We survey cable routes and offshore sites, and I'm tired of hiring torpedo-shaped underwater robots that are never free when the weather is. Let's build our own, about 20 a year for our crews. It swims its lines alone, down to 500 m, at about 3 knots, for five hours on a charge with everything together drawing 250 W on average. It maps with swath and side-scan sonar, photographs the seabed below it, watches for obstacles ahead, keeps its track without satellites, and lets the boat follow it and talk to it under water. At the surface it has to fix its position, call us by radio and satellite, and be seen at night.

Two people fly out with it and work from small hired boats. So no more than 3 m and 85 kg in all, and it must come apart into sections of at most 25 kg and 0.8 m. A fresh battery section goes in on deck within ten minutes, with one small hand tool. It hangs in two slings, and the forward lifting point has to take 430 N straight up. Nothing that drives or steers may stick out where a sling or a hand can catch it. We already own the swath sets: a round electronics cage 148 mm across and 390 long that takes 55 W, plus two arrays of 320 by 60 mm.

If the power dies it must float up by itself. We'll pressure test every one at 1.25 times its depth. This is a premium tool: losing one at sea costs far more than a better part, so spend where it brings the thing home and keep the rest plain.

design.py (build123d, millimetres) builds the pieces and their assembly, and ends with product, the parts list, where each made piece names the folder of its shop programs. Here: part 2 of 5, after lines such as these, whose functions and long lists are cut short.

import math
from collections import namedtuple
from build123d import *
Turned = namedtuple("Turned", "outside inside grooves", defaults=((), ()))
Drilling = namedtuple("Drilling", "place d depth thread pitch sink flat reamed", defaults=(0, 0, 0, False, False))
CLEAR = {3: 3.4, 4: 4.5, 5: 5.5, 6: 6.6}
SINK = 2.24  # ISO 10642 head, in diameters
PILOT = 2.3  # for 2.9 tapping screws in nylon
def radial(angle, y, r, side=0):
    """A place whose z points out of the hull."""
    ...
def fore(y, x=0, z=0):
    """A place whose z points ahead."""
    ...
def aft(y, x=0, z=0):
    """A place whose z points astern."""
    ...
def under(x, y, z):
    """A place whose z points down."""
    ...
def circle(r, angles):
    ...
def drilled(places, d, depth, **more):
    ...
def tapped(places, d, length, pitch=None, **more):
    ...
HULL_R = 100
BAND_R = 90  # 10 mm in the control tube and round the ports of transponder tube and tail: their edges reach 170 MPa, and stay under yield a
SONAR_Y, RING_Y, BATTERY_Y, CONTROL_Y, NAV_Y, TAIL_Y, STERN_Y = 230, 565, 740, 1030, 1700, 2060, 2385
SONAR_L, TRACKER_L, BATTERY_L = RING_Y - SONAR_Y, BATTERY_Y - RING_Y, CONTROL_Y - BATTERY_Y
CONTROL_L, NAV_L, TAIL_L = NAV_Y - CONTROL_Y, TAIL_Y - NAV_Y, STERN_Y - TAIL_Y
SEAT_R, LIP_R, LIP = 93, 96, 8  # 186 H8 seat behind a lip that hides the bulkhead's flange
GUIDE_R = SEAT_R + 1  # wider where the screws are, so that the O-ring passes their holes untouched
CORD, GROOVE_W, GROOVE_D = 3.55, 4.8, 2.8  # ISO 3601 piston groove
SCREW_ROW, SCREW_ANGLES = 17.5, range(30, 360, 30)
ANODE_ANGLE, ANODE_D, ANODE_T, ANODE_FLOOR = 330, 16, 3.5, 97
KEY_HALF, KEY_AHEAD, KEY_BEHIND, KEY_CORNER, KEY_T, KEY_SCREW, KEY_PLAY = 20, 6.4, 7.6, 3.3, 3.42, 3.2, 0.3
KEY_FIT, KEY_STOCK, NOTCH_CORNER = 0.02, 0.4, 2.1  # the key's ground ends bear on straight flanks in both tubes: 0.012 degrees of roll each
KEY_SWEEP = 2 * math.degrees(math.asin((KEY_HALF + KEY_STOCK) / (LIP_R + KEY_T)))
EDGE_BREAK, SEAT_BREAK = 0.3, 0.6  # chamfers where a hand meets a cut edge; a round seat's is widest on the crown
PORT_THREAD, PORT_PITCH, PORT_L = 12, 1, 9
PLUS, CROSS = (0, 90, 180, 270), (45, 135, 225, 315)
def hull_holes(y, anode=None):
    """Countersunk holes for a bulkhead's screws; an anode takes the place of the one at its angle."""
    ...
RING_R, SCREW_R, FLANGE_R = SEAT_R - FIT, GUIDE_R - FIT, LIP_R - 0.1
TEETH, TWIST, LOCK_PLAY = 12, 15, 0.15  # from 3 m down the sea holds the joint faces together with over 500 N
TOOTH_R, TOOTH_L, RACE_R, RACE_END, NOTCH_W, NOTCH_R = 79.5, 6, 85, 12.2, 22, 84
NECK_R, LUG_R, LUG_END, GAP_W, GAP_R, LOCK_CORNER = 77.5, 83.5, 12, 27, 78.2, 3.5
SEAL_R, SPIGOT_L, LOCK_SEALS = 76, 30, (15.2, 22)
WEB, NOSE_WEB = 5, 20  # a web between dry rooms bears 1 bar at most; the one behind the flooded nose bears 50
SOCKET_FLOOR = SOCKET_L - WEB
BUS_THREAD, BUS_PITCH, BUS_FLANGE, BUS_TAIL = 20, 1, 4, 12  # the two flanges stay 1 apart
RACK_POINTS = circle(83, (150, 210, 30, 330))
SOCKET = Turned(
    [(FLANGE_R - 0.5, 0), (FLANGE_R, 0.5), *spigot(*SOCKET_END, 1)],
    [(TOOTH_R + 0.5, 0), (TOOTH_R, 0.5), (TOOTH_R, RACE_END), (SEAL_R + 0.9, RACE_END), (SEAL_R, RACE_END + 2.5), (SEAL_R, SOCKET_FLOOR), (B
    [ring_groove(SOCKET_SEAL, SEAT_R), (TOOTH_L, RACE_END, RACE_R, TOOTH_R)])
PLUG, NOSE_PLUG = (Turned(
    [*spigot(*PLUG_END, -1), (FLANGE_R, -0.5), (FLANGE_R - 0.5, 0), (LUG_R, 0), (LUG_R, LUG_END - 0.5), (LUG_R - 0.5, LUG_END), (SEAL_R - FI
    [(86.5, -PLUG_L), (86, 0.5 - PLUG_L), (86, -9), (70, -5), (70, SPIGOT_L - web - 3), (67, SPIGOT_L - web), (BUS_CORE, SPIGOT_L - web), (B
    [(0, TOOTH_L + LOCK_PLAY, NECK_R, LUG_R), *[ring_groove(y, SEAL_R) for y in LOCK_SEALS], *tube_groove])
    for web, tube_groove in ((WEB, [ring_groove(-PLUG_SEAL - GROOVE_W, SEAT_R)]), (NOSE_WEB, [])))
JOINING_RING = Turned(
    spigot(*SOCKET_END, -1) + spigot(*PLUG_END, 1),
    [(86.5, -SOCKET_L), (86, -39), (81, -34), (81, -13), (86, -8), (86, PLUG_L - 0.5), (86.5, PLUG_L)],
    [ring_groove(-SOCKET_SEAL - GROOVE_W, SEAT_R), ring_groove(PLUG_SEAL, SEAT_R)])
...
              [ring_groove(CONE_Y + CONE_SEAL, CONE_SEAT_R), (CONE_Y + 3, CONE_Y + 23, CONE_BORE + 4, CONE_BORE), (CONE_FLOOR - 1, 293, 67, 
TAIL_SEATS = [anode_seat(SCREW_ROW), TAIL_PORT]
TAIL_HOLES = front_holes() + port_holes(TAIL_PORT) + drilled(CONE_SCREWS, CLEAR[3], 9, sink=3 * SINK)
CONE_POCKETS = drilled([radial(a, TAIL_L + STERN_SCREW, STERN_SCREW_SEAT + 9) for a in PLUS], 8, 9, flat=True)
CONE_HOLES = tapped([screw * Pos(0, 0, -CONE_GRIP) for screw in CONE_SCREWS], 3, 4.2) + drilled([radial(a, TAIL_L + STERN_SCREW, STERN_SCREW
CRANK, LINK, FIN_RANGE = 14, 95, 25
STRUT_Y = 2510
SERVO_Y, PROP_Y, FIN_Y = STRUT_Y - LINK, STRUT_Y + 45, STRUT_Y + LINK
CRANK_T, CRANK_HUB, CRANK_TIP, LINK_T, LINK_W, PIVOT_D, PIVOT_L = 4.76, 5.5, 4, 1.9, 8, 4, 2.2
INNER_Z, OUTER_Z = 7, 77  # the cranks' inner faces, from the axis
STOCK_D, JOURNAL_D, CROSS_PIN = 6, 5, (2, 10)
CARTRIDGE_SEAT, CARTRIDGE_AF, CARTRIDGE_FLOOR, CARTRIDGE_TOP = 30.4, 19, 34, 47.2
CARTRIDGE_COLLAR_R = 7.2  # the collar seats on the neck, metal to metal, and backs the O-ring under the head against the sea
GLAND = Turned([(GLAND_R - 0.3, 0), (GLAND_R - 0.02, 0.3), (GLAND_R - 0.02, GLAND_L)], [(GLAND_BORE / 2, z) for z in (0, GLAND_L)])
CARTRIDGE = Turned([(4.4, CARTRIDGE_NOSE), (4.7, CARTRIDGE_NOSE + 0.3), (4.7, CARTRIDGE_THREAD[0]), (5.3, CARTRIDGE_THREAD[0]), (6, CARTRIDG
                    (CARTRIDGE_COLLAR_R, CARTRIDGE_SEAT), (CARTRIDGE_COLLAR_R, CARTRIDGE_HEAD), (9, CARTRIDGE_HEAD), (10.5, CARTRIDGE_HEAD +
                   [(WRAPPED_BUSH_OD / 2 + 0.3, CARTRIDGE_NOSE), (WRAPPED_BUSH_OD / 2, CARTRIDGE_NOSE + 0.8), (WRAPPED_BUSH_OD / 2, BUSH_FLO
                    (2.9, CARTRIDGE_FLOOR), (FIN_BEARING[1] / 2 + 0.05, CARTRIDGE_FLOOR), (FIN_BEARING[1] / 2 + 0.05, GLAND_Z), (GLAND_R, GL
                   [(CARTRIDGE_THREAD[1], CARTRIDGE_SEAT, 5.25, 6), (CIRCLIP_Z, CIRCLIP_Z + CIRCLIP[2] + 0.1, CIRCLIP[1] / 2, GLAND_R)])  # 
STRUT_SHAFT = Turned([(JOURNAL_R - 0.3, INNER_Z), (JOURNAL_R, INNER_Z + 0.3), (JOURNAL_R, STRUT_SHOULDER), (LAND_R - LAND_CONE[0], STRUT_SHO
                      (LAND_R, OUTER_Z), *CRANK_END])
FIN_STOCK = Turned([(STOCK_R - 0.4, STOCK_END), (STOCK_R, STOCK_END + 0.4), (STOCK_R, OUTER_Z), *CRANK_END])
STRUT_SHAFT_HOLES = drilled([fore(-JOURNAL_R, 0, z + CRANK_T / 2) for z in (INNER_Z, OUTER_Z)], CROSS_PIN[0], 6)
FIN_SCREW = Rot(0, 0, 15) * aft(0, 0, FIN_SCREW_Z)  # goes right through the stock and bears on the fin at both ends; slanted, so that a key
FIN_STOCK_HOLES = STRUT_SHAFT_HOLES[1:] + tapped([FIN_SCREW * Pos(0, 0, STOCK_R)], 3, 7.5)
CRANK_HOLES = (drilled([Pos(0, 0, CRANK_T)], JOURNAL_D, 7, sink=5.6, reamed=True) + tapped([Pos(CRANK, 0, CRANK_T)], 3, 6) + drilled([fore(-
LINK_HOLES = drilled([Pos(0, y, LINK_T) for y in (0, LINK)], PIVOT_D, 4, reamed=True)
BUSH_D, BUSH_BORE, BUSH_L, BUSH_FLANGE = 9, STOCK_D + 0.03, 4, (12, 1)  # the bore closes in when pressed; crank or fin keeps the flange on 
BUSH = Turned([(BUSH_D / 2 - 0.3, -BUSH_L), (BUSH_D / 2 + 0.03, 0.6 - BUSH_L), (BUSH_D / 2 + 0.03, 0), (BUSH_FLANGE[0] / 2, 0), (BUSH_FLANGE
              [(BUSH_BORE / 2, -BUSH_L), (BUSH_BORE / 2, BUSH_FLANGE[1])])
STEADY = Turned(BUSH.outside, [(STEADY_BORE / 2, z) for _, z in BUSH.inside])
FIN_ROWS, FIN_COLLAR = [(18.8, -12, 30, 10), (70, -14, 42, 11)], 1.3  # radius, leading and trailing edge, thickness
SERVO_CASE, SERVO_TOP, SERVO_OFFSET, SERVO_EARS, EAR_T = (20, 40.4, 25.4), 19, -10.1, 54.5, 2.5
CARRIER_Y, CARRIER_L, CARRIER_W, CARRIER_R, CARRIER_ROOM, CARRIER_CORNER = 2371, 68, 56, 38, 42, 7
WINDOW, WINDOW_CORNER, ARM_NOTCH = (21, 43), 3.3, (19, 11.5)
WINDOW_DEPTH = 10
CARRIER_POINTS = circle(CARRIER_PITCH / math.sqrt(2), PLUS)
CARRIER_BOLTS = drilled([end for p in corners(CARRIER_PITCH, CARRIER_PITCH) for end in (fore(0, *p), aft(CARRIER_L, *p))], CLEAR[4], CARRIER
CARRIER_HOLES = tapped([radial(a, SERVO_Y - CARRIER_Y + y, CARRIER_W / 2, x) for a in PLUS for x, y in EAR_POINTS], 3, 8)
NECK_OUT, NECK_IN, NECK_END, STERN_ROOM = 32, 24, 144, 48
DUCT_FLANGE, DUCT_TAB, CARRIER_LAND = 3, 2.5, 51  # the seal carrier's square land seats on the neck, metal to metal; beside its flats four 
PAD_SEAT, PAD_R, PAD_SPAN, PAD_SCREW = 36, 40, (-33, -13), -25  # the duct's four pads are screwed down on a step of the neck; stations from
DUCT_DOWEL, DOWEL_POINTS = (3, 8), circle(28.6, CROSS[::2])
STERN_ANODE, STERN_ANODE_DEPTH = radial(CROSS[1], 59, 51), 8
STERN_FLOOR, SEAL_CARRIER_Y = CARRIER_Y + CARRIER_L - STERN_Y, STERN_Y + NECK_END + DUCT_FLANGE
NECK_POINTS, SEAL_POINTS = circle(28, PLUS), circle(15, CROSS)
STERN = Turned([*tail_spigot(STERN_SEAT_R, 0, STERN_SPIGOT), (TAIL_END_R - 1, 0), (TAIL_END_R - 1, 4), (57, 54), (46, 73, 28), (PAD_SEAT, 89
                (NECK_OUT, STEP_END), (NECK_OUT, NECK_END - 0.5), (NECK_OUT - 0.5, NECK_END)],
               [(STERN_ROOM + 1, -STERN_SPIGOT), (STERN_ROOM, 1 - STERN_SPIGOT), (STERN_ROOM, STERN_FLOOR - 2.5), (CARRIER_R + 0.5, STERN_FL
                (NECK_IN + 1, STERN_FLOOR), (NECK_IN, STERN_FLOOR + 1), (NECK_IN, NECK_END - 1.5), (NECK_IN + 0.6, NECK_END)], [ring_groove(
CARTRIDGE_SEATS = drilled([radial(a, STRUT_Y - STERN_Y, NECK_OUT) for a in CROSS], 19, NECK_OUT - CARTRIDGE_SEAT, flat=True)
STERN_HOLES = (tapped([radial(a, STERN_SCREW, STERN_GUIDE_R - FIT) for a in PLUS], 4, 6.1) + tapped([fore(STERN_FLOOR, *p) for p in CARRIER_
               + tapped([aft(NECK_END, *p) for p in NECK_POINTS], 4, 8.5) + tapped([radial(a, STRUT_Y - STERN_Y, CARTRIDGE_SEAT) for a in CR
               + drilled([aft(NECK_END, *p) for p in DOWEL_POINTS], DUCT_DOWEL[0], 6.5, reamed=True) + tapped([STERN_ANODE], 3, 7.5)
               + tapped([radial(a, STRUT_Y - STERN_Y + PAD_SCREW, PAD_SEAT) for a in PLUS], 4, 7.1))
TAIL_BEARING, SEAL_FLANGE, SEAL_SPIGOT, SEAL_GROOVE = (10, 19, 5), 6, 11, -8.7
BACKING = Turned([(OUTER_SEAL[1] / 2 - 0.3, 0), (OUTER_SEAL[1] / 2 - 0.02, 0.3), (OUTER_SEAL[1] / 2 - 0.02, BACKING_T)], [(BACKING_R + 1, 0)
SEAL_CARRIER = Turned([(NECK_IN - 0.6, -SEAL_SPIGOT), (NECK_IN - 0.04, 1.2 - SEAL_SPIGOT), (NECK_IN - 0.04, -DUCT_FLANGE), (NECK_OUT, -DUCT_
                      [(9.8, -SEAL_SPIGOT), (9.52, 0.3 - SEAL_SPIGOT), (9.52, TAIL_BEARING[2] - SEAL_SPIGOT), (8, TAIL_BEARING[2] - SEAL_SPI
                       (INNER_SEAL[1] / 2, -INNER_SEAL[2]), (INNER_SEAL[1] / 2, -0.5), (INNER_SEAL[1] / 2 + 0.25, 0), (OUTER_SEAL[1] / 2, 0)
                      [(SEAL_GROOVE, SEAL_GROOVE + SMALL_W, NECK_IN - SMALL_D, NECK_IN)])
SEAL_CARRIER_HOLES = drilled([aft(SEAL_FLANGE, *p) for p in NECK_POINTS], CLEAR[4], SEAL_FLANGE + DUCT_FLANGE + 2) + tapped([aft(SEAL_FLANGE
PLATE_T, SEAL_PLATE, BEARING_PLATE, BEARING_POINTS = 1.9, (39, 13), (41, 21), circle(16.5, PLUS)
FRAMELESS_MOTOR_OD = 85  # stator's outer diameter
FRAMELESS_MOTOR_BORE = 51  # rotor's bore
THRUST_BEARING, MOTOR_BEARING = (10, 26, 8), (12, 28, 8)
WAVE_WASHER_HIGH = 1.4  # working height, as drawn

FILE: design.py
SPRING_SEAT = -5 - WAVE_WASHER_HIGH  # 3.4 high when free, the washer loads the motor's bearings with 40 N
MOUNT_L, MOTOR_L, SHIELD_T, MOTOR_R, BELL_R, BELL_ROOM = 59, 54, 9, 52, 42, 37.5
MOUNT_Y = CARRIER_Y - MOUNT_L
MOTOR_Y, THRUST_Y, MOUNT_FLOOR = MOUNT_Y - MOTOR_L, CARRIER_Y - 2 * THRUST_BEARING[2], MOUNT_L - 20
STATOR_SEAT, TIE_POINTS, LEAD_R, LEAD_END, HALL_PADS = 36, circle(47.3, PLUS), 36.5, -7.5, 5
PHASES = circle(LEAD_R, (240, 260, 280))
COUPLING_Y, COUPLING, COUPLING_SCREWS, END_D, END_FLAT = MOUNT_Y + 4, (25, 30), (7, 23), 8, 3.3
MOUNT = Turned([(MOTOR_R - 0.5, 0), (MOTOR_R, 0.5), (MOTOR_R, 8), (BELL_R, 8), (BELL_R, MOUNT_L + 1.5), (BELL_R - 0.5, MOUNT_L + 2)],
               [(BELL_ROOM + 0.5, 0), (BELL_ROOM, 0.5), (BELL_ROOM, MOUNT_FLOOR), (11, MOUNT_FLOOR), (11, THRUST_Y - MOUNT_Y), (13, THRUST_Y - MOUNT_Y), (13, MOUNT_L - 0.5), (13.5, MOUNT_L),
                (CARRIER_R, MOUNT_L), (CARRIER_R, MOUNT_L + 1.5), (CARRIER_R + 0.5, MOUNT_L + 2)])
MOUNT_HOLES = (tapped([fore(0, *p) for p in TIE_POINTS], 4, 9.5) + drilled([aft(MOUNT_L, *p) for p in CARRIER_POINTS], CLEAR[4], 22) + tapped([aft(MOUNT_L, *p) for p in BEARING_POINTS], 3, 7)
               + drilled([radial(0, COUPLING_Y - MOUNT_Y + y, BELL_R) for y in COUPLING_SCREWS], 6, 7))
MOTOR_HOUSING = Turned([(MOTOR_R - 0.5, 0), (MOTOR_R, 0.5), (MOTOR_R, MOTOR_L - 0.5), (MOTOR_R - 0.5, MOTOR_L), (BELL_ROOM - 0.03, MOTOR_L), (BELL_ROOM - 0.03, MOTOR_L + 2.5), (BELL_ROOM - 0.5, MOTOR_L + 3)],
                       [(FRAMELESS_MOTOR_OD / 2 + 0.5, 0), (FRAMELESS_MOTOR_OD / 2 + 0.03, 0.5), (FRAMELESS_MOTOR_OD / 2 + 0.03, STATOR_SEAT), (41.4, STATOR_SEAT), (41.4, MOTOR_L - 10), (14.5, MOTOR_L - 10), (14, MOTOR_L - 9.5), (14, MOTOR_L - 2), (11, MOTOR_L - 2), (11, MOTOR_L + 3)])
MOTOR_HOLES = drilled([fore(0, *p) for p in TIE_POINTS] + [aft(MOTOR_L, *p) for p in TIE_POINTS], CLEAR[4], MOTOR_L / 2 + 1)
SHIELD = Turned([(MOTOR_R - 0.5, -SHIELD_T), (MOTOR_R, 0.5 - SHIELD_T), (MOTOR_R, 0), (FRAMELESS_MOTOR_OD / 2, 0), (FRAMELESS_MOTOR_OD / 2, 2.5), (FRAMELESS_MOTOR_OD / 2 - 0.5, 3)],
                [(11, -SHIELD_T), (11, SPRING_SEAT), (14.01, SPRING_SEAT), (14.01, 2.5), (14.5, 3)])
SHIELD_HOLES = drilled([fore(-SHIELD_T, *p) for p in TIE_POINTS], CLEAR[4], SHIELD_T + 1) + drilled([fore(-SHIELD_T, *p) for p in PHASES + [(LEAD_R, 0)]], 7, 14)
ROTOR_END, ROTOR_FLAT = MOTOR_L + 17, 11
ROTOR_SHAFT = Turned([(5.5, -5), (6, -4.5), (6, 3), (8, 3), (8, STATOR_SEAT - 25), (25, STATOR_SEAT - 25), (FRAMELESS_MOTOR_BORE / 2 - 0.02, STATOR_SEAT - 24.5), (FRAMELESS_MOTOR_BORE / 2 - 0.02, STATOR_SEAT + 2), (27.5, STATOR_SEAT + 2),
                      (27.5, STATOR_SEAT + 4), (8, STATOR_SEAT + 4), (8, MOTOR_L - 10), (6, MOTOR_L - 10), (6, MOTOR_L - 1.5), (5.5, MOTOR_L - 1), (END_D / 2 - 0.01, MOTOR_L - 1), (END_D / 2 - 0.01, ROTOR_END - 0.5), (3.5, ROTOR_END)])

# Propeller: 140 across, pitch 175; 100 N and 2.4 N m at 1600 rpm
HUB_L, HUB_R, PROP_PITCH, BLADES = 24, 4.5, 175, 3  # the seals pass over the shaft's end untouched, and up a cone onto their hard-chromed, ground land
HUB_SQUARE, HUB_PILOT = 7, 6  # the steel hub is centred on the pilot, driven by the square, and clamped on the square's shoulders by the screw
HUB_BODY, HUB_FLANGE, HUB_GLUE, HUB_WASHER = (21, 16), (26, 3), 0.1, (4.3, 20, 1)  # the nylon is bonded on four flats, between flange and washer: 2 MPa at the rated torque
HUB_Y = PROP_Y - HUB_L / 2 - THRUST_Y
HUB = Turned([(HUB_FLANGE[0] / 2 - 0.5, 0), (HUB_FLANGE[0] / 2, 0.5), (HUB_FLANGE[0] / 2, HUB_FLANGE[1]), (HUB_BODY[0] / 2, HUB_FLANGE[1]), (HUB_BODY[0] / 2, HUB_L - 0.5), (HUB_BODY[0] / 2 - 0.5, HUB_L)],
             [(HUB_R + 0.6, 0), (HUB_R, 0.6), (HUB_R, HUB_PILOT), (HUB_SQUARE / 2 + 0.1, HUB_PILOT), (HUB_SQUARE / 2 + 0.1, HUB_L)])
HUB_FLAT = HUB_SQUARE / 2 - 0.01
BLADE_ROWS = [(14, 20, 5.5), (26, 24, 5), (40, 33, 4), (54, 38, 3), (64, 34, 2.4), (71, 22, 2)]  # radius, chord, thickness
PROP_R = 70
TAIL_FLOAT = 0.8  # the shaft slides in the tail bearing, so that the thrust pair alone locates it
SHAFT_FRONT, SHAFT_THREAD, SHAFT_STEP, SHAFT_END, SHAFT_FLAT = -21, (-8, -1), SEAL_CARRIER_Y - SEAL_SPIGOT - THRUST_Y - TAIL_FLOAT, HUB_Y + HUB_L - 0.5, 11
PROP_SHAFT = Turned([(3.5, SHAFT_FRONT), (END_D / 2 - 0.01, SHAFT_FRONT + 0.5), (END_D / 2 - 0.01, SHAFT_THREAD[0]), (4.4, SHAFT_THREAD[0]), (5, SHAFT_THREAD[0] + 0.6), (5, CARRIER_Y - THRUST_Y), (6, CARRIER_Y - THRUST_Y),
                     (6, SHAFT_STEP), (5, SHAFT_STEP), (5, HUB_Y - 2.5), (HUB_R - 0.01, HUB_Y - 0.5), (HUB_R - 0.01, SHAFT_END - 1), (HUB_R - 0.4, SHAFT_END)],
                    (), [(SHAFT_THREAD[1], SHAFT_THREAD[1] + 2, 4.4, 5)])  # 10 h6 journal, 10 g6 land over its chrome; M10 x 0.75
PROP_SHAFT_HOLES = tapped([aft(SHAFT_END)], 4, 11)

# Duct, from the struts' axes
DUCT_BORE = PROP_R + 2
DUCT_FOIL = [(DUCT_BORE, 14), (76.5, -14), (90.8, -13.6), (95, 18), (90.5, 105), (84, 142), (77, 142), (DUCT_BORE, 100)]  # the fins end at 137; the bore widens round them
STRUT_FOIL, SLEEVE_R, SLEEVE_GRIP, CARTRIDGE_SLOT = (-10, 28, 11), 36, 0.04, 23  # the sleeve is bored to a press fit on the neck, and slotted to pass the cartridges
STAY_ROWS = [(NECK_OUT + 3, -20, 28, 10), (DUCT_BORE + 6, -12, 28, 9)]  # four stays between the struts bear the duct: 300 N on its aft rim move the steady bushes up to 0.1, two thirds of their play
BAY_FLOOR, BAY_ROOF, COVER_X, COVER_OVER = OUTER_Z - BUSH_FLANGE[1] - 0.3, 86.4, (-10, 21), 11
COVER_POINTS, COVER_SEAT = [(-1, 30), (-1, 65)], 90
VANE_Y, VANE_FOIL, VANE_SEAT, SPIDER_R, SPIDER_SEAT = -23, (-8, 14, 7), 80, 18, 16.6
VANE_SET, ROLL_TRIM = 6, 2  # vanes and fins are set against the swirl: of the propeller's 2.4 N m they take back about 1.7 and 0.7
DUCT_HOLES = (drilled([aft(SEAL_CARRIER_Y - STRUT_Y, *p) for p in DOWEL_POINTS], DUCT_DOWEL[0], DUCT_FLANGE + 2, reamed=True)
              + drilled([radial(a, y, BAY_FLOOR) for a in CROSS for y in (0, LINK)], BUSH_D, BUSH_L + 1, reamed=True)
              + drilled([radial(a, PAD_SCREW, PAD_R) for a in PLUS], CLEAR[4], 6, sink=4 * SINK))
SPIDER_HOLES = drilled([radial(a, 0, SPIDER_SEAT) for a in CROSS], BUSH_D, BUSH_L + 1.5, reamed=True)

# O-rings: free bore, cord, and the radius of the groove's floor, which stretches them by 1 to 4 %.
O_RINGS = {"Tube O-ring": (175, CORD, SEAT_R - GROOVE_D), "Lock O-ring": (142.5, CORD, SEAL_R - GROOVE_D), "Cone O-ring": (162.5, CORD, CONE_SEAT_R - GROOVE_D),
           "Stern O-ring": (106, CORD, STERN_SEAT_R - GROOVE_D), "Log O-ring": (32, SMALL_CORD, LOG_BORE / 2 - SMALL_D), "Carrier O-ring": (44, SMALL_CORD, NECK_IN - SMALL_D),
           "Cartridge O-ring": (14, 1.5, CARTRIDGE_COLLAR_R),
           **{name: (bore, 1.5, d / 2 - STEM_GROOVE[0]) for name, bore, d in (("Mast O-ring", 15.5, MAST_PORT), ("Transponder O-ring", 11.5, TRACKER_STEM_D), ("Stem O-ring", 9.5, STEM_D))}}

ON = (Align.CENTER, Align.CENTER, Align.MIN)
BELOW = (Align.CENTER, Align.CENTER, Align.MAX)
CUT = Mode.SUBTRACT


# ================================================================ features that many pieces share
def across(y):
    """A sketch plane across the hull, in x and z. It extrudes ahead."""
    return Plane.XZ.offset(-y)


def contour(points):
    for a, b in zip(points, points[1:]):
        if len(b) > 2:
            RadiusArc(a[:2], b[:2], -b[2])
        else:
            Line(a[:2], b)


def half_section(shape, plane=Plane.XY):
    """The half section of a turned shape: on XY for pieces along the hull, on XZ for upright ones."""
    inside = shape.inside or [(0, shape.outside[0][1]), (0, shape.outside[-1][1])]
    with BuildSketch(plane) as half:
        with BuildLine():
            contour([inside[0], *shape.outside, inside[-1][:2]])
            contour(inside)
        make_face()
        for start, end, floor, top in shape.grooves:
            with Locations(((floor + top) / 2, (start + end) / 2)):
                Rectangle(abs(top - floor), end - start, mode=CUT)
    return half.sketch


def drill(holes):
    """Cuts holes into the piece that is being built; threads are plain, at their major diameter."""
    cutters = []
    for h in holes:
        r, core, lip = h.d / 2, (h.d - h.pitch) / 2, max(h.sink, h.d) / 2
        points = [(0, 0.4), (lip, 0.4)] + [(lip, 0), (r, r - lip)] * bool(h.sink) + [(r, -h.thread), (core, -h.thread)] * bool(h.thread)
        points += [(core, -h.depth), (0, -h.depth - (0 if h.flat else 0.6 * core))]
        cutters.append(h.place * Solid.revolve(Face(Wire.make_polygon([(x, 0, z) for x, z in points])), 360, Axis.Z))
    add(cutters, mode=CUT)


def spot_faces(seats, broken=True):
    drill([Drilling(radial(angle, y, HULL_R), d + 1, HULL_R - floor, sink=d + 1 + 2 * SEAT_BREAK if broken else 0, flat=True) for angle, y, d, floor in seats])


def break_slots(hull):
    """Chamfers the rims of the slots on a tube's crown."""
    skin = max(hull.faces().filter_by(GeomType.CYLINDER), key=lambda face: face.bounding_box().size.X)
    chamfer([edge for edge in skin.edges() if edge.bounding_box().min.Z > LIP_R], EDGE_BREAK)


def key_notches(*stations, play=0):
    """The lock key's slot lies across the seam, partly in each module."""
    with BuildSketch(Plane.XY.offset(LIP_R - 3)) as slots:
        with Locations([(0, y + (KEY_BEHIND - KEY_AHEAD) / 2) for y in stations]):
            RectangleRounded(2 * (KEY_HALF + play), KEY_AHEAD + KEY_BEHIND, NOTCH_CORNER)
    extrude(slots.sketch, 10, mode=CUT)


def foil(plane, lead, trail, thick):
    """A symmetric foil along y, thickest at a third of its chord."""
    side = [(0, lead), (0.66 * thick, lead), (0.65 * thick, lead + 0.4 * (trail - lead)), (0.3 * thick, trail - 0.05 * (trail - lead)), (max(0.5, 0.05 * thick), trail)]
    with BuildSketch(plane) as shape:
        with BuildLine():
            Bezier(*side)
            Line(side[-1], (-side[-1][0], trail))
            Bezier(*[(-x, y) for x, y in side[::-1]])
        make_face()
    return shape.sketch


def hull_cut(r=HULL_R):
    """Hollows a foot or saddle to the hull's curve."""
    Cylinder(r, 1000, rotation=(90, 0, 0), mode=CUT)


def stem(y, top, d=STEM_D):
    """A transducer's penetrator, with the groove for its O-ring."""
    depth, width = STEM_GROOVE
    with Locations((0, y, STEM_END)):
        Cylinder(d / 2 - 0.03, top - STEM_END, align=ON)
    add(Pos(0, y, STEM_SEAL - width / 2) * make_ring(d - 2 * depth, d + 2, width), mode=CUT)


def socket(place, width=14):
    """A keyed socket that stands on a unit's face."""
    with Locations(place):
        Box(width, 8, 6, align=ON)
        with Locations((0, 0, 2)):
            Box(width - 2, 6, 4, align=ON, mode=CUT)
        with Locations((0, 3.5, 2)):
            Box(3, 1, 4, align=ON, mode=CUT)


def round_socket(place):
    """A keyed M8 socket. Its plug, 10 across, passes every penetrator's hole."""
    with Locations(place):
        Cylinder(5, 6, align=ON)
        with Locations((0, 0, 2)):
            Cylinder(3.5, 4, align=ON, mode=CUT)
        with Locations((0, 3.5, 2)):
            Box(1.5, 1.2, 4, align=ON, mode=CUT)


def wet_plug(place):
    with Locations(place):
        Cylinder(WET_PLUG[0] / 2, WET_PLUG[1] - 5, align=ON)
        Cylinder(WET_PLUG[0] / 2 - 2.5, WET_PLUG[1], align=ON)


def turned_piece(shape, holes=(), upright=False):
    with BuildPart() as piece:
        revolve(half_section(shape, Plane.XZ if upright else Plane.XY), Axis.Z if upright else Axis.Y)
        if holes:
            drill(holes)
    return piece.part


def rolled_strip(r, thick, width, sweep, corner, holes):
    with BuildPart() as strip:
        with BuildSketch(Plane.YZ.rotated((0, -sweep / 2, 0))):
            with Locations((0, r + thick / 2)):
                Rectangle(width, thick)
        revolve(axis=Axis.Y, revolution_arc=sweep)
        fillet(strip.edges().sort_by(SortBy.LENGTH)[:4], corner)
        drill(holes)
    return strip.part


def round_plate(size, points):
    with BuildPart() as plate:
        with BuildSketch():
            Circle(size[0] / 2)
            Circle(size[1] / 2, mode=CUT)
            with Locations(points):
                Circle(CLEAR[3] / 2, mode=CUT)
        extrude(amount=PLATE_T)
    return plate.part


def flat_piece(size, corner, thick, holes=()):
    with BuildPart() as piece:
        with BuildSketch():
            RectangleRounded(*size, corner)
            if holes:
                with Locations(holes):
                    Circle(1.6, mode=CUT)
        extrude(amount=thick)
    return piece.part


# ================================================================ hull and locks
def make_socket_bulkhead():
    with BuildPart() as bulkhead:
        revolve(half_section(SOCKET), Axis.Y)
        with BuildSketch(across(TOOTH_L)):
            with PolarLocations(NOTCH_R - 10, TEETH):
                RectangleRounded(20, NOTCH_W, LOCK_CORNER)
        extrude(amount=TOOTH_L, mode=CUT)
        drill(SOCKET_HOLES + drilled([fore(SOCKET_FLOOR)], BUS_THREAD, WEB + 1))
    return bulkhead.part


def plug_bulkhead(shape):
    with BuildPart() as bulkhead:
        revolve(half_section(shape), Axis.Y)
        with BuildSketch(across(LUG_END)):
            with PolarLocations(GAP_R + 10, TEETH):
                RectangleRounded(20, GAP_W, LOCK_CORNER)
        extrude(amount=LUG_END - TOOTH_L, mode=CUT)
        drill(PLUG_HOLES + drilled([aft(SPIGOT_L)], BUS_THREAD, NOSE_WEB + 1))
    return bulkhead.part


def make_plug_bulkhead():
    return plug_bulkhead(PLUG)


def make_nose_bulkhead():
    return plug_bulkhead(NOSE_PLUG)


def make_joining_ring():
    return turned_piece(JOINING_RING, JOINING_HOLES)


def make_lock_key():
    with BuildPart() as key:
        add(rolled_strip(FLANGE_R, KEY_T, KEY_W, KEY_SWEEP, KEY_CORNER, KEY_HOLES))
        Box(2 * (KEY_HALF - KEY_FIT), 2 * KEY_W, 2 * HULL_R, mode=Mode.INTERSECT)
    return key.part


def make_sonar_tube():
    with BuildPart() as hull:
        revolve(half_section(SONAR_TUBE), Axis.Y)
        key_notches(0)
        break_slots(hull)
        spot_faces([anode_seat(SCREW_ROW)])
        drill(SONAR_HOLES)
    return hull.part


def make_transponder_tube():
    with BuildPart() as hull:
        revolve(half_section(TRACKER_TUBE), Axis.Y)
        key_notches(TRACKER_L)
        break_slots(hull)
        spot_faces(TRACKER_SEATS)
        drill(TRACKER_HOLES)
    return hull.part


def make_battery_tube():
    with BuildPart() as hull:
        revolve(half_section(BATTERY_TUBE), Axis.Y)
        key_notches(0, BATTERY_L)
        break_slots(hull)
        spot_faces(BATTERY_SEATS)
        drill(BATTERY_HOLES)
    return hull.part


def make_control_tube():
    with BuildPart() as hull:
        revolve(half_section(CONTROL_TUBE), Axis.Y)
        key_notches(0, CONTROL_L)
        break_slots(hull)
        spot_faces(CONTROL_SEATS)
        spot_faces([(0, MAST_Y, COLLAR_D, MAST_SEAT)], broken=False)
        drill(CONTROL_HOLES + MAST_HOLES + drilled([radial(0, MAST_Y, MAST_SEAT)], MAST_PORT, 11, sink=MAST_PORT + 1.4))
    return hull.part


def make_navigation_tube():
    y, length, width, floor = SPANNER_SLOT
    with BuildPart() as hull:
        revolve(half_section(NAV_TUBE), Axis.Y)
        key_notches(0, NAV_L)
        with BuildSketch(Plane.XY.offset(floor)):
            with Locations((0, y)):
                RectangleRounded(length, width, KEY_CORNER)
        extrude(amount=10, mode=CUT)
        break_slots(hull)
        spot_faces(NAV_SEATS)
        spot_faces([(180, LOG_Y, LOG_D, -LOG_SEAT)], broken=False)
        drill(NAV_HOLES + drilled([under(0, LOG_Y, LOG_SEAT)], LOG_BORE, 22, sink=LOG_BORE + 2, flat=True))
    return hull.part


# ================================================================ nose
def nose_skin():
    with BuildPart() as skin:
        with BuildSketch():
            with BuildLine():
                Bezier(*NOSE_CURVE)
                Polyline(NOSE_CURVE[-1], (HULL_R, SONAR_Y), (0, SONAR_Y), (0, CAP_L), NOSE_CURVE[0])
            make_face()
        revolve(axis=Axis.Y)
    return skin.part


def make_nose_shell():
    angle, y, floor, d = NOSE_DIMPLE
    seat, lip, eye = NOSE_ROOM[-1][0], LIP_R + 0.2, CAP_SPIGOT / 2 + 0.2
    with BuildPart() as shell:
        add(nose_skin())
        with BuildSketch():
            with BuildLine():
                Bezier(*NOSE_ROOM)
                Polyline(NOSE_ROOM[-1], (seat, SONAR_Y - LIP - 1), (seat + 0.7, SONAR_Y - LIP), (lip, SONAR_Y - LIP), (lip, SONAR_Y), (0, SONAR_Y), (0, CAP_L), (eye, CAP_L), (eye, CAP_L + NOSE_WALL), NOSE_ROOM[0])
            make_face()
        revolve(axis=Axis.Y, mode=CUT)
        with Locations([(s * CHIN_SCREW_X, CHIN_Y, -80) for s in (-1, 1)]):
            Cylinder(4.5, 12, align=ON)  # bosses for the camera housing
        with BuildSketch(across(WEIGHT_Y)):  # ribs for the trim plates
            with Locations([(x, z - 20) for x, z in WEIGHT_POINTS]):
                SlotCenterToCenter(40, 13, rotation=90)
            Circle(GUIDE_R + 1, mode=Mode.INTERSECT)
        extrude(amount=18)
        drill(drilled([aft(WEIGHT_Y, *p) for p in WEIGHT_POINTS], INSERT[1], INSERT[2] + 2, flat=True))
        key_notches(SONAR_Y, play=KEY_PLAY)
        spot_faces([anode_seat(SONAR_Y - SCREW_ROW), (angle, y, d, floor)], broken=False)
        drill(hull_holes(SONAR_Y - SCREW_ROW, ANODE_ANGLE) + drilled([fore(CAP_L, *p) for p in CAP_POINTS], CLEAR[4], NOSE_WALL + 1))
        drill(drilled([under(s * CHIN_SCREW_X, CHIN_Y, CHIN_SEAT) for s in (-1, 1)], PILOT, 24) + drilled([under(0, CHIN_Y, CHIN_Z)], CAMERA_D + 8.6, 25, flat=True))
        drill(drilled([radial(a, FLOOD_Y, HULL_R) for a in FLOOD_ANGLES], FLOOD_D, 10))
        drill(drilled([radial(90, VENT_Y, HULL_R / 2, -VENT_Z)], VENT_D, HULL_R / 2 + VENT_D, flat=True))
    return shell.part

def make_nose_foam():
    with BuildPart() as foam:
        with BuildSketch(Plane.XY.rotated((0, 90, 0))):
            with BuildLine():
                Bezier(*NOSE_ROOM)
                Polyline(NOSE_ROOM[-1], (FOAM_TUNNEL, NOSE_ROOM[-1][1]), (FOAM_TUNNEL, NOSE_ROOM[0][1]), NOSE_ROOM[0])
            make_face()
        revolve(axis=Axis.Y)
        with Locations((0, FOAM_END / 2, FOAM_FLOOR)):
            Box(2 * HULL_R, FOAM_END, 2 * HULL_R, align=ON, mode=Mode.INTERSECT)
    return foam.part


def make_nose_cap():
    start, end = Vector(*FLUTE[0]), Vector(*FLUTE[1])
    with BuildPart() as cap:
        revolve(half_section(CAP), Axis.Y)
        with Locations([Rot(0, k * 360 / FLUTES, 0) * Plane(start, z_dir=end - start).location for k in range(FLUTES)]):
            Cylinder(FLUTE_D / 2, (end - start).length, align=ON, mode=CUT)
        drill(CAP_HOLES)
    return cap.part


def make_camera_housing():
    with BuildPart() as chin:
        with BuildSketch(Plane.XY.offset(CHIN_Z)):
            RectangleRounded(CHIN_W, CHIN_L, 18)
        extrude(amount=45)
        fillet(chin.edges().group_by(Axis.Z)[0], 3)
        add(Pos(0, -CHIN_Y, 0) * nose_skin(), mode=CUT)
        with Locations((0, 0, CHIN_Z)):
            Cylinder(CAMERA_D / 2 + 4, 35, align=ON)
        with Locations(under(0, 0, CHIN_Z)):
            CounterBoreHole(CAMERA_D / 2 + 0.2, CAMERA_COLLAR[0] / 2 + 0.2, CAMERA_COLLAR[1])
        with Locations([under(s * CHIN_SCREW_X, 0, CHIN_Z) for s in (-1, 1)]):
            CounterBoreHole(CLEAR[3] / 2, 3.5, CHIN_SEAT - CHIN_Z)
        drill(drilled([under(s * RETAINER_X, 0, CHIN_Z) for s in (-1, 1)], PILOT, 14))
    return chin.part


def make_camera_retainer():
    with BuildPart() as plate:
        with BuildSketch():
            SlotOverall(2 * RETAINER_X + 12, 37)
            Circle(CAMERA_D / 2 - 1, mode=CUT)
            with GridLocations(2 * RETAINER_X, 0, 2, 1):
                Circle(CLEAR[3] / 2, mode=CUT)
        extrude(amount=RETAINER_T)
    return plate.part


def make_trim_weight():
    with BuildPart() as weight:
        with BuildSketch() as outline:
            Circle(WEIGHT_R)
            with Locations((0, WEIGHT_TOP)):
                Rectangle(2 * WEIGHT_R, WEIGHT_R, align=(Align.CENTER, Align.MAX), mode=Mode.INTERSECT)
            fillet(outline.vertices(), 4)
            with Locations(WEIGHT_POINTS):
                Circle(CLEAR[5] / 2, mode=CUT)
        extrude(amount=WEIGHT_T)
    return weight.part


# ================================================================ swath sonar module
def make_array_saddle():
    pad = [radial(ARRAY_ANGLES[0], 0, r, side).position for r, side in ((90, -ARRAY_W / 2), (ARRAY_BACK, -ARRAY_W / 2), (ARRAY_BACK, ARRAY_W / 2 + 0.5), (ARRAY_BACK + 5, ARRAY_W / 2 + 0.5))]
    with BuildPart() as saddle:
        with BuildSketch(across(0)):
            Polygon(*[(-p.X, p.Z) for p in pad], *[(p.X, p.Z) for p in pad[::-1]], align=None)
        extrude(amount=ARRAY_L / 2, both=True)
        hull_cut()
        with Locations(fore(2 - ARRAY_Y)):
            Cylinder(HULL_R + 1.2, ARRAY_L, align=ON, mode=CUT)  # the nose turns freely over the overhang
        drill(drilled([radial(a, FLOOD_Y - ARRAY_Y, ARRAY_FACE) for a in FLOOD_ANGLES], FLOOD_D + 3, 22))
        drill(drilled(sonar_points(ARRAY_ANGLES, 0, ARRAY_ROWS, ARRAY_BACK), CLEAR[3], 7) + drilled([radial(a, ARRAY_STEM, ARRAY_BACK) for a in ARRAY_ANGLES], STEM_D + 1, 7))
    return saddle.part


def make_transponder_saddle():
    width, start, end = SADDLE_TONGUE
    with BuildPart() as saddle:
        with BuildSketch(Plane.XY.offset(80)):
            with Locations((0, (start + end) / 2)):
                RectangleRounded(width, end - start, 4)
        extrude(amount=30)
        Cylinder(HULL_R + TONGUE_T, 200, rotation=(90, 0, 0), mode=Mode.INTERSECT)
        with Locations((0, 0, SADDLE_TOP)):
            Cylinder(SADDLE_D / 2, SADDLE_TOP - 90, align=BELOW)
            Cylinder(SADDLE_D / 2 + SADDLE_RIM[0], SADDLE_RIM[1], align=BELOW)
        hull_cut()
        drill(drilled([Pos(0, TRACKER_SHIFT, SADDLE_TOP)], TRACKER_D + 0.5, SADDLE_TOP - HULL_R - SADDLE_T, sink=TRACKER_D + 1.5, flat=True))
        with Locations(saddle_screws(SADDLE_SEAT + 5)):
            CounterBoreHole(CLEAR[3] / 2, 3.3, 5, 10)
        drill(drilled([radial(0, TRACKER_STEM, HULL_R + SADDLE_T)], TRACKER_STEM_D + 1, 8))
    return saddle.part


def make_stem_washer():
    with BuildPart() as washer:
        with Locations((0, 0, STEM_WASHER[1])):
            Cylinder(STEM_WASHER[0] / 2, 10, align=ON)
            Hole(TRACKER_STEM_D / 2 + 0.2)
        Cylinder(BAND_R, 100, rotation=(90, 0, 0), mode=Mode.INTERSECT)
    return washer.part


def lug_outline():
    """The handle foot's lug, in y and z."""
    with BuildSketch() as lug:
        with BuildLine():
            Polyline((EYE_Y - EYE_R * 0.5, EYE_Z + EYE_R * math.sin(math.pi / 3)), (LUG_START, FOOT_TOP), (EYE_Y + EYE_R, FOOT_TOP), (EYE_Y + EYE_R, EYE_Z))
            CenterArc((EYE_Y, EYE_Z), EYE_R, 0, 120)
        make_face()
    return lug.sketch


def handle_foot(longer):
    with BuildPart() as foot:
        with BuildSketch(Plane.XY.offset(FOOT_TOP)):
            with Locations((0, (FOOT_START - longer + FOOT_END) / 2)):
                RectangleRounded(FOOT_W, FOOT_END - FOOT_START + longer, FOOT_CORNER)
        extrude(amount=-6)
        hull_cut()
        extrude(Plane.YZ * lug_outline(), LUG_T / 2, both=True)
        fillet([e for e in foot.edges().filter_by(Axis.X) if abs(e.length - LUG_T) < 0.01 and abs(e.center().Z - FOOT_TOP) < 0.01], LUG_ROOT)
        drill(foot_holes(longer))
    return foot.part


def make_front_handle_foot():
    return handle_foot(0)


def make_aft_handle_foot():
    return handle_foot(AFT_TONGUE)


# ================================================================ battery
def make_cell_holder():
    with BuildPart() as holder:
        with BuildSketch(across(CELL_L)):
            with Locations(CELLS):
                Circle(CELL_D / 2 + HOLDER_WALL)
            with Locations((0, HOLDER_TOP)):
                Rectangle(2 * RACK_POINTS[2][0], 25, align=(Align.CENTER, Align.MAX))
            with PolarLocations(HOLDER_R - 20, 2, 240, 120):
                SlotOverall(41, 11)  # runners that rest in the tube
            Circle(HOLDER_R, mode=Mode.INTERSECT)
            with Locations([(x, z - 8) for x, z in RACK_POINTS[2:]]):
                SlotCenterToCenter(16, 11, rotation=90)
        extrude(amount=CELL_L)
        with Locations(CELL_SEATS):
            Cylinder(CELL_D / 2 + CELL_GLUE, CELL_L - CELL_CAP[1], align=ON, mode=CUT)
            Cylinder(CELL_CAP[0] / 2 + 1, CELL_L, align=ON, mode=CUT)
        drill([Drilling(Pos(0, CELL_L / 2, HOLDER_TOP), THERMISTOR[0] + 0.3, HOLDER_TOP - THERMISTOR_Z + 1, flat=True)])
        with Locations([fore(0, *p) for p in RACK_POINTS]):
            Cylinder(5, HOLDER_LEG, align=ON)
            Hole(CLEAR[5] / 2)
        with Locations([(x, y, HOLDER_TOP) for x, y in HOLDER_POINTS]):
            Cylinder(4, BMS_LIFT, align=ON)
        drill(drilled([Pos(x, y, HOLDER_TOP + BMS_LIFT) for x, y in HOLDER_POINTS], PILOT, 9))
    return holder.part


def make_bus_plate():
    return flat_piece(BUS_PLATE, STRIP_CORNER, STRIP_T)


def make_end_strip():
    return flat_piece(END_STRIP, STRIP_CORNER, STRIP_T)


# ================================================================ control module
def make_mast_foot():
    with BuildPart() as foot:
        revolve(half_section(MAST_FOOT, Plane.XZ), Axis.Z)
        hull_cut()
        drill(MAST_FOOT_HOLES)
    return foot.part


def make_mast_stem():
    return turned_piece(MAST_STEM, MAST_STEM_HOLES + tapped([under(0, 0, MAST_STEM_END)], PORT_THREAD, PORT_L + 2, PORT_PITCH), upright=True)


def mast_skin(proud=0):
    with BuildPart() as skin:
        loft([foil(Plane.XY.offset(z), lead - proud, trail + proud, thick + 2 * proud) for z, lead, trail, thick in MAST_ROWS])
    return skin.part


def mast_ways(wall=0):
    """The pocket for the stem, the aerials' pockets, and the cable ways between them; with a wall, the sleeves round them."""
    pockets = [(y, d + 0.4, BEACON_Z - length - 10) for y, d, length in AERIALS.values()] + [(BEACON_Y, WAY_D + 0.4, LAMP_WAY_Z)]
    with BuildPart() as ways:
        with Locations((0, 0, MAST_FOOT_TOP)):
            Cylinder(MAST_PIN_D / 2 + 0.1 + wall, WAY_START + 12 - MAST_FOOT_TOP, align=ON)
        for y, d, floor in pockets:
            start, end = Vector(0, 0, WAY_START), Vector(0, y, floor + 5)
            with Locations((0, y, floor - wall)):
                Cylinder(d / 2 + wall, MAST_ROWS[-1][0] - floor, align=ON)
            with Locations(Plane(start, z_dir=end - start).location):
                Cylinder(WAY_D / 2 - 1 + wall, (end - start).length, align=ON)
    return ways.part


def make_mast_foam():
    """The mast's hollow, which is poured full from below."""
    front, top = MAST_CORE
    with BuildPart() as core:
        loft([foil(Plane.XY.offset(z), lead + MAST_WALL, trail - MAST_TAIL, thick - 2 * MAST_WALL) for z, lead, trail, thick in MAST_ROWS])
        with Locations((0, front, top)):
            Box(60, 300, top, align=(Align.CENTER, Align.MIN, Align.MAX), mode=Mode.INTERSECT)
        for y, d, z in ((0, MAST_STEP_D, MAST_FOOT_TOP), (0, MAST_FLANGE_D, MAST_FLANGE_TOP), (HEEL_Y, 6, HULL_R + 12)):
            with Locations((0, y, z + MAST_WALL)):
                Box(60, d + 2 * MAST_WALL, 80, align=BELOW, mode=CUT)
        hull_cut()
        add(mast_ways(1.5), mode=CUT)
    return core.part


def beacon_seat():
    revolve(Pos(0, BEACON_Y, BEACON_Z) * half_section(Turned(BEACON_BASE.outside[3:]), Plane.XZ), Axis((0, BEACON_Y, 0), (0, 0, 1)), mode=CUT)
    drill([Drilling(Pos(0, BEACON_Y, BEACON_Z), BEACON_PIN[0] + 0.3, BEACON_PIN[1] + 0.5, flat=True)])


def make_mast():
    with BuildPart() as ribs:
        with Locations([(0, BEACON_Y, z) for z in MAST_RIBS]):
            Box(60, 300, 2)
        add(mast_skin(MAST_RELIEF), mode=Mode.INTERSECT)
    with BuildPart() as seam:
        with Locations((0, BEACON_Y, MAST_SEAM)):
            Box(60, 300, 1)
        add(mast_skin(-MAST_RELIEF), mode=CUT)
    with BuildPart() as mast:
        add(mast_skin())
        add(ribs.part)
        add(seam.part, mode=CUT)
        add(make_mast_foam(), mode=CUT)
        hull_cut()
        for d, top in ((MAST_FOOT_D + 0.4, MAST_FOOT_TOP), (MAST_STEP_D + 0.6, MAST_STEP_TOP + 0.3), (MAST_FLANGE_D + 0.6, MAST_FLANGE_TOP + 0.3)):
            with Locations((0, 0, top)):
                Cylinder(d / 2, 80, align=BELOW, mode=CUT)
        beacon_seat()
        drill([Drilling(under(0, HEEL_Y, HULL_R), 4.2, 12, flat=True)])
        add(mast_ways(), mode=CUT)
    return mast.part


def make_mast_potting():
    """Resin fills the mast from the feed-through to the floor of the lamp room."""
    with BuildPart() as resin:
        add(mast_ways())
        split(bisect_by=Plane.XY.offset(MAST_STEM_TOP))
        beacon_seat()
        for y, r, floor, top in ((0, MAST_STEM.inside[0][0], MAST_STEM_END + PORT_L, WAY_START), (BEACON_Y, WAY_D / 2, LAMP_WAY_Z, BEACON_Z + LAMP_FLOOR)):
            with Locations((0, y, floor)):
                Cylinder(r, top - floor, align=ON)
        for y, d, length in AERIALS.values():
            with Locations((0, y, BEACON_Z - length - 1)):
                Cylinder(d / 2, 2 * length, align=ON, mode=CUT)  # the beacon's bedding covers the aerial's tip
    return resin.part


def make_beacon_base():
    return turned_piece(BEACON_BASE, upright=True)


def make_beacon_dome():
    return turned_piece(BEACON_DOME, upright=True)


def make_probe_clip():
    before, middle, after = (radial(angle, y - PROBE_Y, r).position for angle, y, r in PROBE_LEAD[:3])
    eye = Plane(middle, x_dir=(after - before).cross(Vector(0, 0, -1)), z_dir=after - before)
    with BuildPart() as clip:
        with BuildSketch(eye):  # the probe's lead snaps into this eye
            with Locations((0, -7)):
                SlotCenterToCenter(14, 10, rotation=90)
            Circle(3, mode=CUT)
            Rectangle(3.4, 6, align=(Align.CENTER, Align.MIN), mode=CUT)
        extrude(amount=2, both=True)
        with Locations((0, middle.Y, HULL_R + 3)):
            Box(4 - middle.X, 12, 8, align=(Align.MAX, Align.CENTER, Align.MAX))
        with BuildSketch(Plane.XY.offset(HULL_R + SADDLE_T)):
            with Locations((0, sum(CLIP_SPAN) / 2)):
                RectangleRounded(CLIP_W, CLIP_SPAN[1] - CLIP_SPAN[0], 6)
        extrude(amount=-8)
        with BuildSketch(Plane.XY.offset(HULL_R + SADDLE_T)):
            RectangleRounded(CLIP_W, -2 * CLIP_SPAN[0], 6)
        extrude(amount=4)
        hull_cut()
        with Locations(fore(0, 0, PROBE_Z)):
            Cylinder(PROBE_D / 2, PROBE_L, mode=CUT)
        drill(drilled([radial(0, y, HULL_R + SADDLE_T) for y in CLIP_ROWS], CLEAR[3], 7) + drilled([under(0, y, HULL_R + 0.3) for y in PROBE_ROWS], CLEAR[3], 9, sink=3 * SINK))
    return clip.part


def bent_corner(plane, u, v, toward, rise):
    """The section of a square bend in the tray's sheet, round the centre (u, v)."""
    with BuildSketch(plane) as bend:
        with Locations((u, v)):
            Circle(TRAY_BEND + TRAY_T)
            Circle(TRAY_BEND, mode=CUT)
        with Locations((u + 5 * toward, v + 5 * rise)):
            Rectangle(10, 10, mode=Mode.INTERSECT)
    return bend.sketch


def tray_floor(length, foot, units, standoffs, keel):
    with BuildSketch() as floor:
        with Locations((0, TRAY_EDGE + RIM_GAP)):
            Rectangle(TRAY_W - 2 * TRAY_EDGE, length - (TRAY_EDGE + RIM_GAP) * (1 + foot), align=(Align.CENTER, Align.MIN))
            Rectangle(TAB_W, RIM_GAP, align=(Align.CENTER, Align.MAX))
        if foot:
            with Locations((0, length - TRAY_EDGE)):
                Rectangle(FOOT_TAB_W, RIM_GAP, align=(Align.CENTER, Align.MAX))
        with Locations((0, TRAY_EDGE)):
            Rectangle(TAB_NOTCH, TRAY_T, mode=CUT)
        with Locations(units):
            Circle(CLEAR[3] / 2, mode=CUT)
        with Locations(standoffs):
            Circle(2.1, mode=CUT)  # M3 self-clinching standoffs
        with Locations((0, LEAK_WAY)):
            Circle(LEAK_HOLE / 2, mode=CUT)
        if keel:
            with Locations(keel):
                Circle(CLEAR[4] / 2, mode=CUT)
    return floor.sketch


def tray_tab():
    """The two tabs that are screwed to the bulkhead, in x and z. Breather and leak probe lie between them."""
    with BuildSketch() as tab:
        with Locations((0, TAB_TOP)):
            Rectangle(TAB_W, TAB_TOP - TAB_END, align=(Align.CENTER, Align.MAX))
        fillet(tab.vertices().group_by(Axis.Y)[0], TAB_CORNER)
        Rectangle(TAB_NOTCH, 2 * HULL_R, mode=CUT)
        with Locations(RACK_POINTS[:2]):
            Circle(CLEAR[5] / 2, mode=CUT)
    return tab.sketch


def tray_foot():
    """The tab on which a long tray's far end slides in the tube, in x and z."""
    with BuildSketch() as tab:
        Circle(TRAY_FOOT_R)
        with Locations((0, TAB_TOP)):
            Rectangle(FOOT_TAB_W, HULL_R, align=(Align.CENTER, Align.MAX), mode=Mode.INTERSECT)
    return tab.sketch


def tray(length, foot, units, standoffs, keel):
    start, run = TRAY_EDGE + RIM_GAP, length - (TRAY_EDGE + RIM_GAP) * (1 + foot)
    with BuildPart() as sheet:
        extrude(Plane.XY.offset(TRAY_UNDER) * tray_floor(length, foot, units, standoffs, keel), TRAY_T)
        extrude(bent_corner(Plane.YZ, TRAY_EDGE, TAB_TOP, -1, 1), TAB_W / 2, both=True)
        Box(TAB_NOTCH, 2 * TRAY_EDGE + TRAY_T, 2 * HULL_R, mode=CUT)
        extrude(across(TRAY_T) * tray_tab(), TRAY_T)
        if foot:
            extrude(bent_corner(Plane.YZ, length - TRAY_EDGE, TAB_TOP, 1, 1), FOOT_TAB_W / 2, both=True)
            extrude(across(length) * tray_foot(), TRAY_T)
            drill(TRAY_FOOT_HOLES)
        for side in (-1, 1):
            extrude(bent_corner(across(start + run), side * (TRAY_W / 2 - TRAY_EDGE), TRAY_Z + TRAY_BEND, side, -1), run)
            with Locations((side * (TRAY_W - TRAY_T) / 2, start + run / 2, TRAY_Z + TRAY_BEND)):
                Box(TRAY_T, run, TRAY_RIM - TRAY_EDGE, align=ON)
    return sheet.part


def make_control_tray():
    return tray(*CONTROL_TRAY)


def make_tail_tray():
    return tray(*TAIL_TRAY)


def yoke_outline():
    width, height, z = YOKE_WINDOW
    with BuildSketch() as outline:
        Polygon(*YOKE_SIDE, *[(-x, y) for x, y in YOKE_SIDE[::-1]], align=None)
        Circle(YOKE_R, mode=Mode.INTERSECT)
        fillet(outline.vertices(), 4)
        with Locations((0, z)):
            RectangleRounded(width, height, 10, mode=CUT)
        with Locations(YOKE_POINTS):
            Circle(CLEAR[4] / 2, mode=CUT)
    return outline.sketch


def make_rack_yoke():
    with BuildPart() as yoke:
        extrude(yoke_outline(), YOKE_T)
        drill(YOKE_HOLES)
    return yoke.part


def make_loom_clip():
    with BuildPart() as clip:
        with BuildSketch(across(0)):
            with Locations((0, BAND_R)):
                Rectangle(26, 6)
            with Locations((0, LOOM_R)):
                Circle(LOOM_BORE / 2 + 1.5)
                Circle(LOOM_BORE / 2, mode=CUT)
                Rectangle(2.8, LOOM_BORE, align=(Align.CENTER, Align.MAX), mode=CUT)
            Circle(BAND_R, mode=Mode.INTERSECT)
        extrude(amount=6, both=True)
    return clip.part


def make_keel_bar():
    with BuildPart() as keel:
        Box(*KEEL, align=BELOW)
        drill(KEEL_HOLES)
    return keel.part


def power_board_blank():
    return flat_piece(POWER_BOARD, 3, BOARD_T, board_points(POWER_BOARD))


def make_power_board():
    with BuildPart() as board:
        add(power_board_blank())
        with Locations(FUSE_SEAT):
            Hole(FUSE_PEG / 2)
    return board.part


def make_tail_board():
    return flat_piece(TAIL_BOARD, 3, BOARD_T, board_points(TAIL_BOARD))


def make_leak_probe():
    return flat_piece(LEAK_BOARD, 2, BOARD_T)


def make_light_board():
    return make_ring(LIGHT_HOLE, LIGHT_BOARD_D, BOARD_T)


# ================================================================ navigation module
def make_navigation_frame():
    with BuildPart() as frame:
        with Locations((0, FRAME_T / 2, TAB_END)):
            Box(TAB_W, FRAME_T, LOG_TOP - TAB_END, align=ON)
        chamfer(frame.edges().filter_by(Axis.Y).group_by(Axis.Z)[0], FRAME_CHAMFER)
        with Locations((0, FRAME_L / 2, LOG_TOP)):
            Box(TAB_W, FRAME_L, FRAME_T, align=ON)
        with BuildSketch():
            RectangleRounded(TAB_NOTCH, 2 * FRAME_NOTCH[0], FRAME_NOTCH[1])
        extrude(amount=TAB_END, mode=CUT)
        drill(FRAME_HOLES)
    return frame.part


def make_log_fairing():
    end, flat = FAIRING_L / 2, FAIRING_L / 2 - FAIRING_RAMP
    with BuildPart() as fairing:
        revolve(half_section(Turned([(HULL_R + 2, -end), (FAIRING_R, -flat, 35), (FAIRING_R, flat), (HULL_R + 2, end, 35)], [(HULL_R, -end), (HULL_R, end)])), Axis.Y)
        with BuildSketch(across(0)):  # sloping shoulders
            Polygon((-130, FAIRING_TOP - 26), (-HULL_R - 1, FAIRING_TOP), (HULL_R + 1, FAIRING_TOP), (130, FAIRING_TOP - 26), (130, 130), (-130, 130), align=None)
        extrude(amount=FAIRING_L, both=True, mode=CUT)
        drill(drilled([under(0, 0, -FAIRING_R)], LOG_D + 1, 50, flat=True))
        with Locations([radial(a, y, FAIRING_R) for a, y in FAIRING_POINTS]):
            CounterBoreHole(CLEAR[3] / 2, 3.5, FAIRING_R - FAIRING_SEAT, 25)
    return fairing.part


def trim_strip(angle, y, width, sweep, screws):
    return rolled_strip(HULL_R, TRIM_T, width, sweep, TRIM_CORNER, drilled([radial(a, 0, HULL_R + TRIM_T) for a in screws], CLEAR[3], 3))


def make_long_trim_strip():
    return trim_strip(*LONG_TRIM)


def make_short_trim_strip():
    return trim_strip(*SHORT_TRIM)


# ================================================================ propulsion module
def make_tail_housing():
    with BuildPart() as housing:
        revolve(half_section(TAIL), Axis.Y)
        key_notches(0)
        break_slots(housing)
        spot_faces(TAIL_SEATS)
        drill(TAIL_HOLES)
    return housing.part


def make_tail_cone():
    with BuildPart() as cone:
        revolve(half_section(CONE), Axis.Y)
        drill(CONE_POCKETS)
        drill(CONE_HOLES)
    return cone.part


def make_stern_housing():
    with BuildPart() as housing:
        revolve(half_section(STERN), Axis.Y)
        drill(CARTRIDGE_SEATS + drilled([STERN_ANODE * Pos(0, 0, STERN_ANODE_DEPTH)], ANODE_D + 1, STERN_ANODE_DEPTH, flat=True))
        drill(STERN_HOLES)
    return housing.part


def beside_land(r, play):
    """What lies within a radius and outside the seal carrier's square land."""
    with BuildSketch() as segments:
        Circle(r)
        Rectangle(CARRIER_LAND + 2 * play, CARRIER_LAND + 2 * play, rotation=45, mode=CUT)
    return segments.sketch


def make_seal_carrier():
    with BuildPart() as carrier:
        revolve(half_section(SEAL_CARRIER), Axis.Y)
        extrude(across(0) * beside_land(NECK_OUT + 1, 0), DUCT_FLANGE, mode=CUT)
        drill(SEAL_CARRIER_HOLES)
    return carrier.part


def make_backing_ring():
    return turned_piece(BACKING, upright=True)


def make_seal_plate():
    return round_plate(SEAL_PLATE, SEAL_POINTS)


def make_bearing_plate():
    return round_plate(BEARING_PLATE, BEARING_POINTS)

def make_motor_mount():
    return turned_piece(MOUNT, MOUNT_HOLES)


def make_motor_housing():
    return turned_piece(MOTOR_HOUSING, MOTOR_HOLES)


def make_end_shield():
    return turned_piece(SHIELD, SHIELD_HOLES)


def shaft_flat(start, end, height, angles=(0,)):
    with Locations([radial(a, (start + end) / 2, height) for a in angles]):
        Box(12, end - start, 3, align=ON, mode=CUT)


def make_rotor_shaft():
    with BuildPart() as shaft:
        revolve(half_section(ROTOR_SHAFT), Axis.Y)
        shaft_flat(ROTOR_END - ROTOR_FLAT, ROTOR_END, END_FLAT)
    return shaft.part


def make_propeller_shaft():
    with BuildPart() as shaft:
        revolve(half_section(PROP_SHAFT), Axis.Y)
        shaft_flat(SHAFT_FRONT, SHAFT_FRONT + SHAFT_FLAT, END_FLAT)
        shaft_flat(HUB_Y + HUB_PILOT, SHAFT_END, HUB_FLAT, PLUS)
        drill(PROP_SHAFT_HOLES)
    return shaft.part


def make_servo_carrier():
    y = SERVO_Y - CARRIER_Y
    with BuildPart() as carrier:
        with BuildSketch(across(CARRIER_L)):
            Rectangle(CARRIER_W, CARRIER_W)
            Circle(CARRIER_R - 0.05, mode=Mode.INTERSECT)  # the corners are its pilot
            RectangleRounded(CARRIER_ROOM, CARRIER_ROOM, CARRIER_CORNER, mode=CUT)
        extrude(amount=CARRIER_L)
        with BuildSketch(*[Plane(radial(a, y, CARRIER_W / 2)) for a in PLUS]):
            with Locations((0, SERVO_OFFSET)):
                RectangleRounded(*WINDOW, WINDOW_CORNER)
            RectangleRounded(*ARM_NOTCH, WINDOW_CORNER, align=(Align.MIN, Align.CENTER))
        extrude(amount=-WINDOW_DEPTH, mode=CUT)
        drill(CARRIER_BOLTS + CARRIER_HOLES)
    return carrier.part


def make_crank():
    lean = math.asin((CRANK_HUB - CRANK_TIP) / CRANK)
    hub, tip = (CRANK_HUB * math.sin(lean), CRANK_HUB * math.cos(lean)), (CRANK + CRANK_TIP * math.sin(lean), CRANK_TIP * math.cos(lean))
    with BuildPart() as crank:
        with BuildSketch():
            with BuildLine():
                ThreePointArc(hub, (-CRANK_HUB, 0), (hub[0], -hub[1]))
                Line((hub[0], -hub[1]), (tip[0], -tip[1]))
                ThreePointArc((tip[0], -tip[1]), (CRANK + CRANK_TIP, 0), tip)
                Line(tip, hub)
            make_face()
        extrude(amount=CRANK_T)
        drill(CRANK_HOLES)
    return crank.part


def make_link():
    with BuildPart() as link:
        with BuildSketch():
            with Locations((0, LINK / 2)):
                SlotCenterToCenter(LINK, LINK_W, rotation=90)
        extrude(amount=LINK_T)
        drill(LINK_HOLES)
    return link.part


def make_seal_cartridge():
    with BuildPart() as cartridge:
        revolve(half_section(CARTRIDGE, Plane.XZ), Axis.Z)
        with BuildSketch():
            RegularPolygon(CARTRIDGE_AF / 2, 6, major_radius=False)
        extrude(amount=CARTRIDGE_TOP + 1, mode=Mode.INTERSECT)
    return cartridge.part


def make_seal_gland():
    return turned_piece(GLAND, upright=True)


def make_strut_shaft():
    return turned_piece(STRUT_SHAFT, STRUT_SHAFT_HOLES, upright=True)


def make_fin_stock():
    return turned_piece(FIN_STOCK, FIN_STOCK_HOLES, upright=True)


def make_bush():
    return turned_piece(BUSH, upright=True)


def make_steady_bush():
    return turned_piece(STEADY, upright=True)


def make_fin():
    with BuildPart() as fin:
        loft([foil(Plane.XY.offset(z), *row) for z, *row in FIN_ROWS])
        with Locations((0, 0, FIN_ROWS[1][0])):
            Cylinder(BUSH_D / 2, FIN_COLLAR, align=ON)  # thrust collar
        Hole(STOCK_D / 2)
        drill([Drilling(FIN_SCREW * Pos(0, 0, 28), 3.1, 36.2, flat=True)])
    return fin.part


def make_propeller():
    with BuildPart() as blade:
        loft([foil(Plane.XY.offset(r).rotated((0, 0, math.degrees(math.atan2(2 * math.pi * r, PROP_PITCH)))), -chord / 2, chord / 2, thick) for r, chord, thick in BLADE_ROWS])
        Cylinder(PROP_R, 100, rotation=(90, 0, 0), mode=Mode.INTERSECT)
    with BuildPart() as propeller:
        revolve(half_section(Turned([(23, -HUB_L / 2), (SPIDER_R + 1, HUB_L / 2)]), Plane.XY.rotated((0, 90, 0))), Axis.Y)
        with Locations([Rot(0, k * 360 / BLADES, 0) for k in range(BLADES)]):
            add(blade.part)
        with BuildSketch(across(0)):
            Circle(HUB_BODY[0] / 2 + HUB_GLUE)
            Rectangle(HUB_BODY[1] + 2 * HUB_GLUE, HUB_BODY[1] + 2 * HUB_GLUE, mode=Mode.INTERSECT)
        extrude(amount=HUB_L, both=True, mode=CUT)
        drill([Drilling(fore(-HUB_L / 2), HUB_FLANGE[0] + 4 * HUB_GLUE, HUB_FLANGE[1], flat=True)])
    return propeller.part
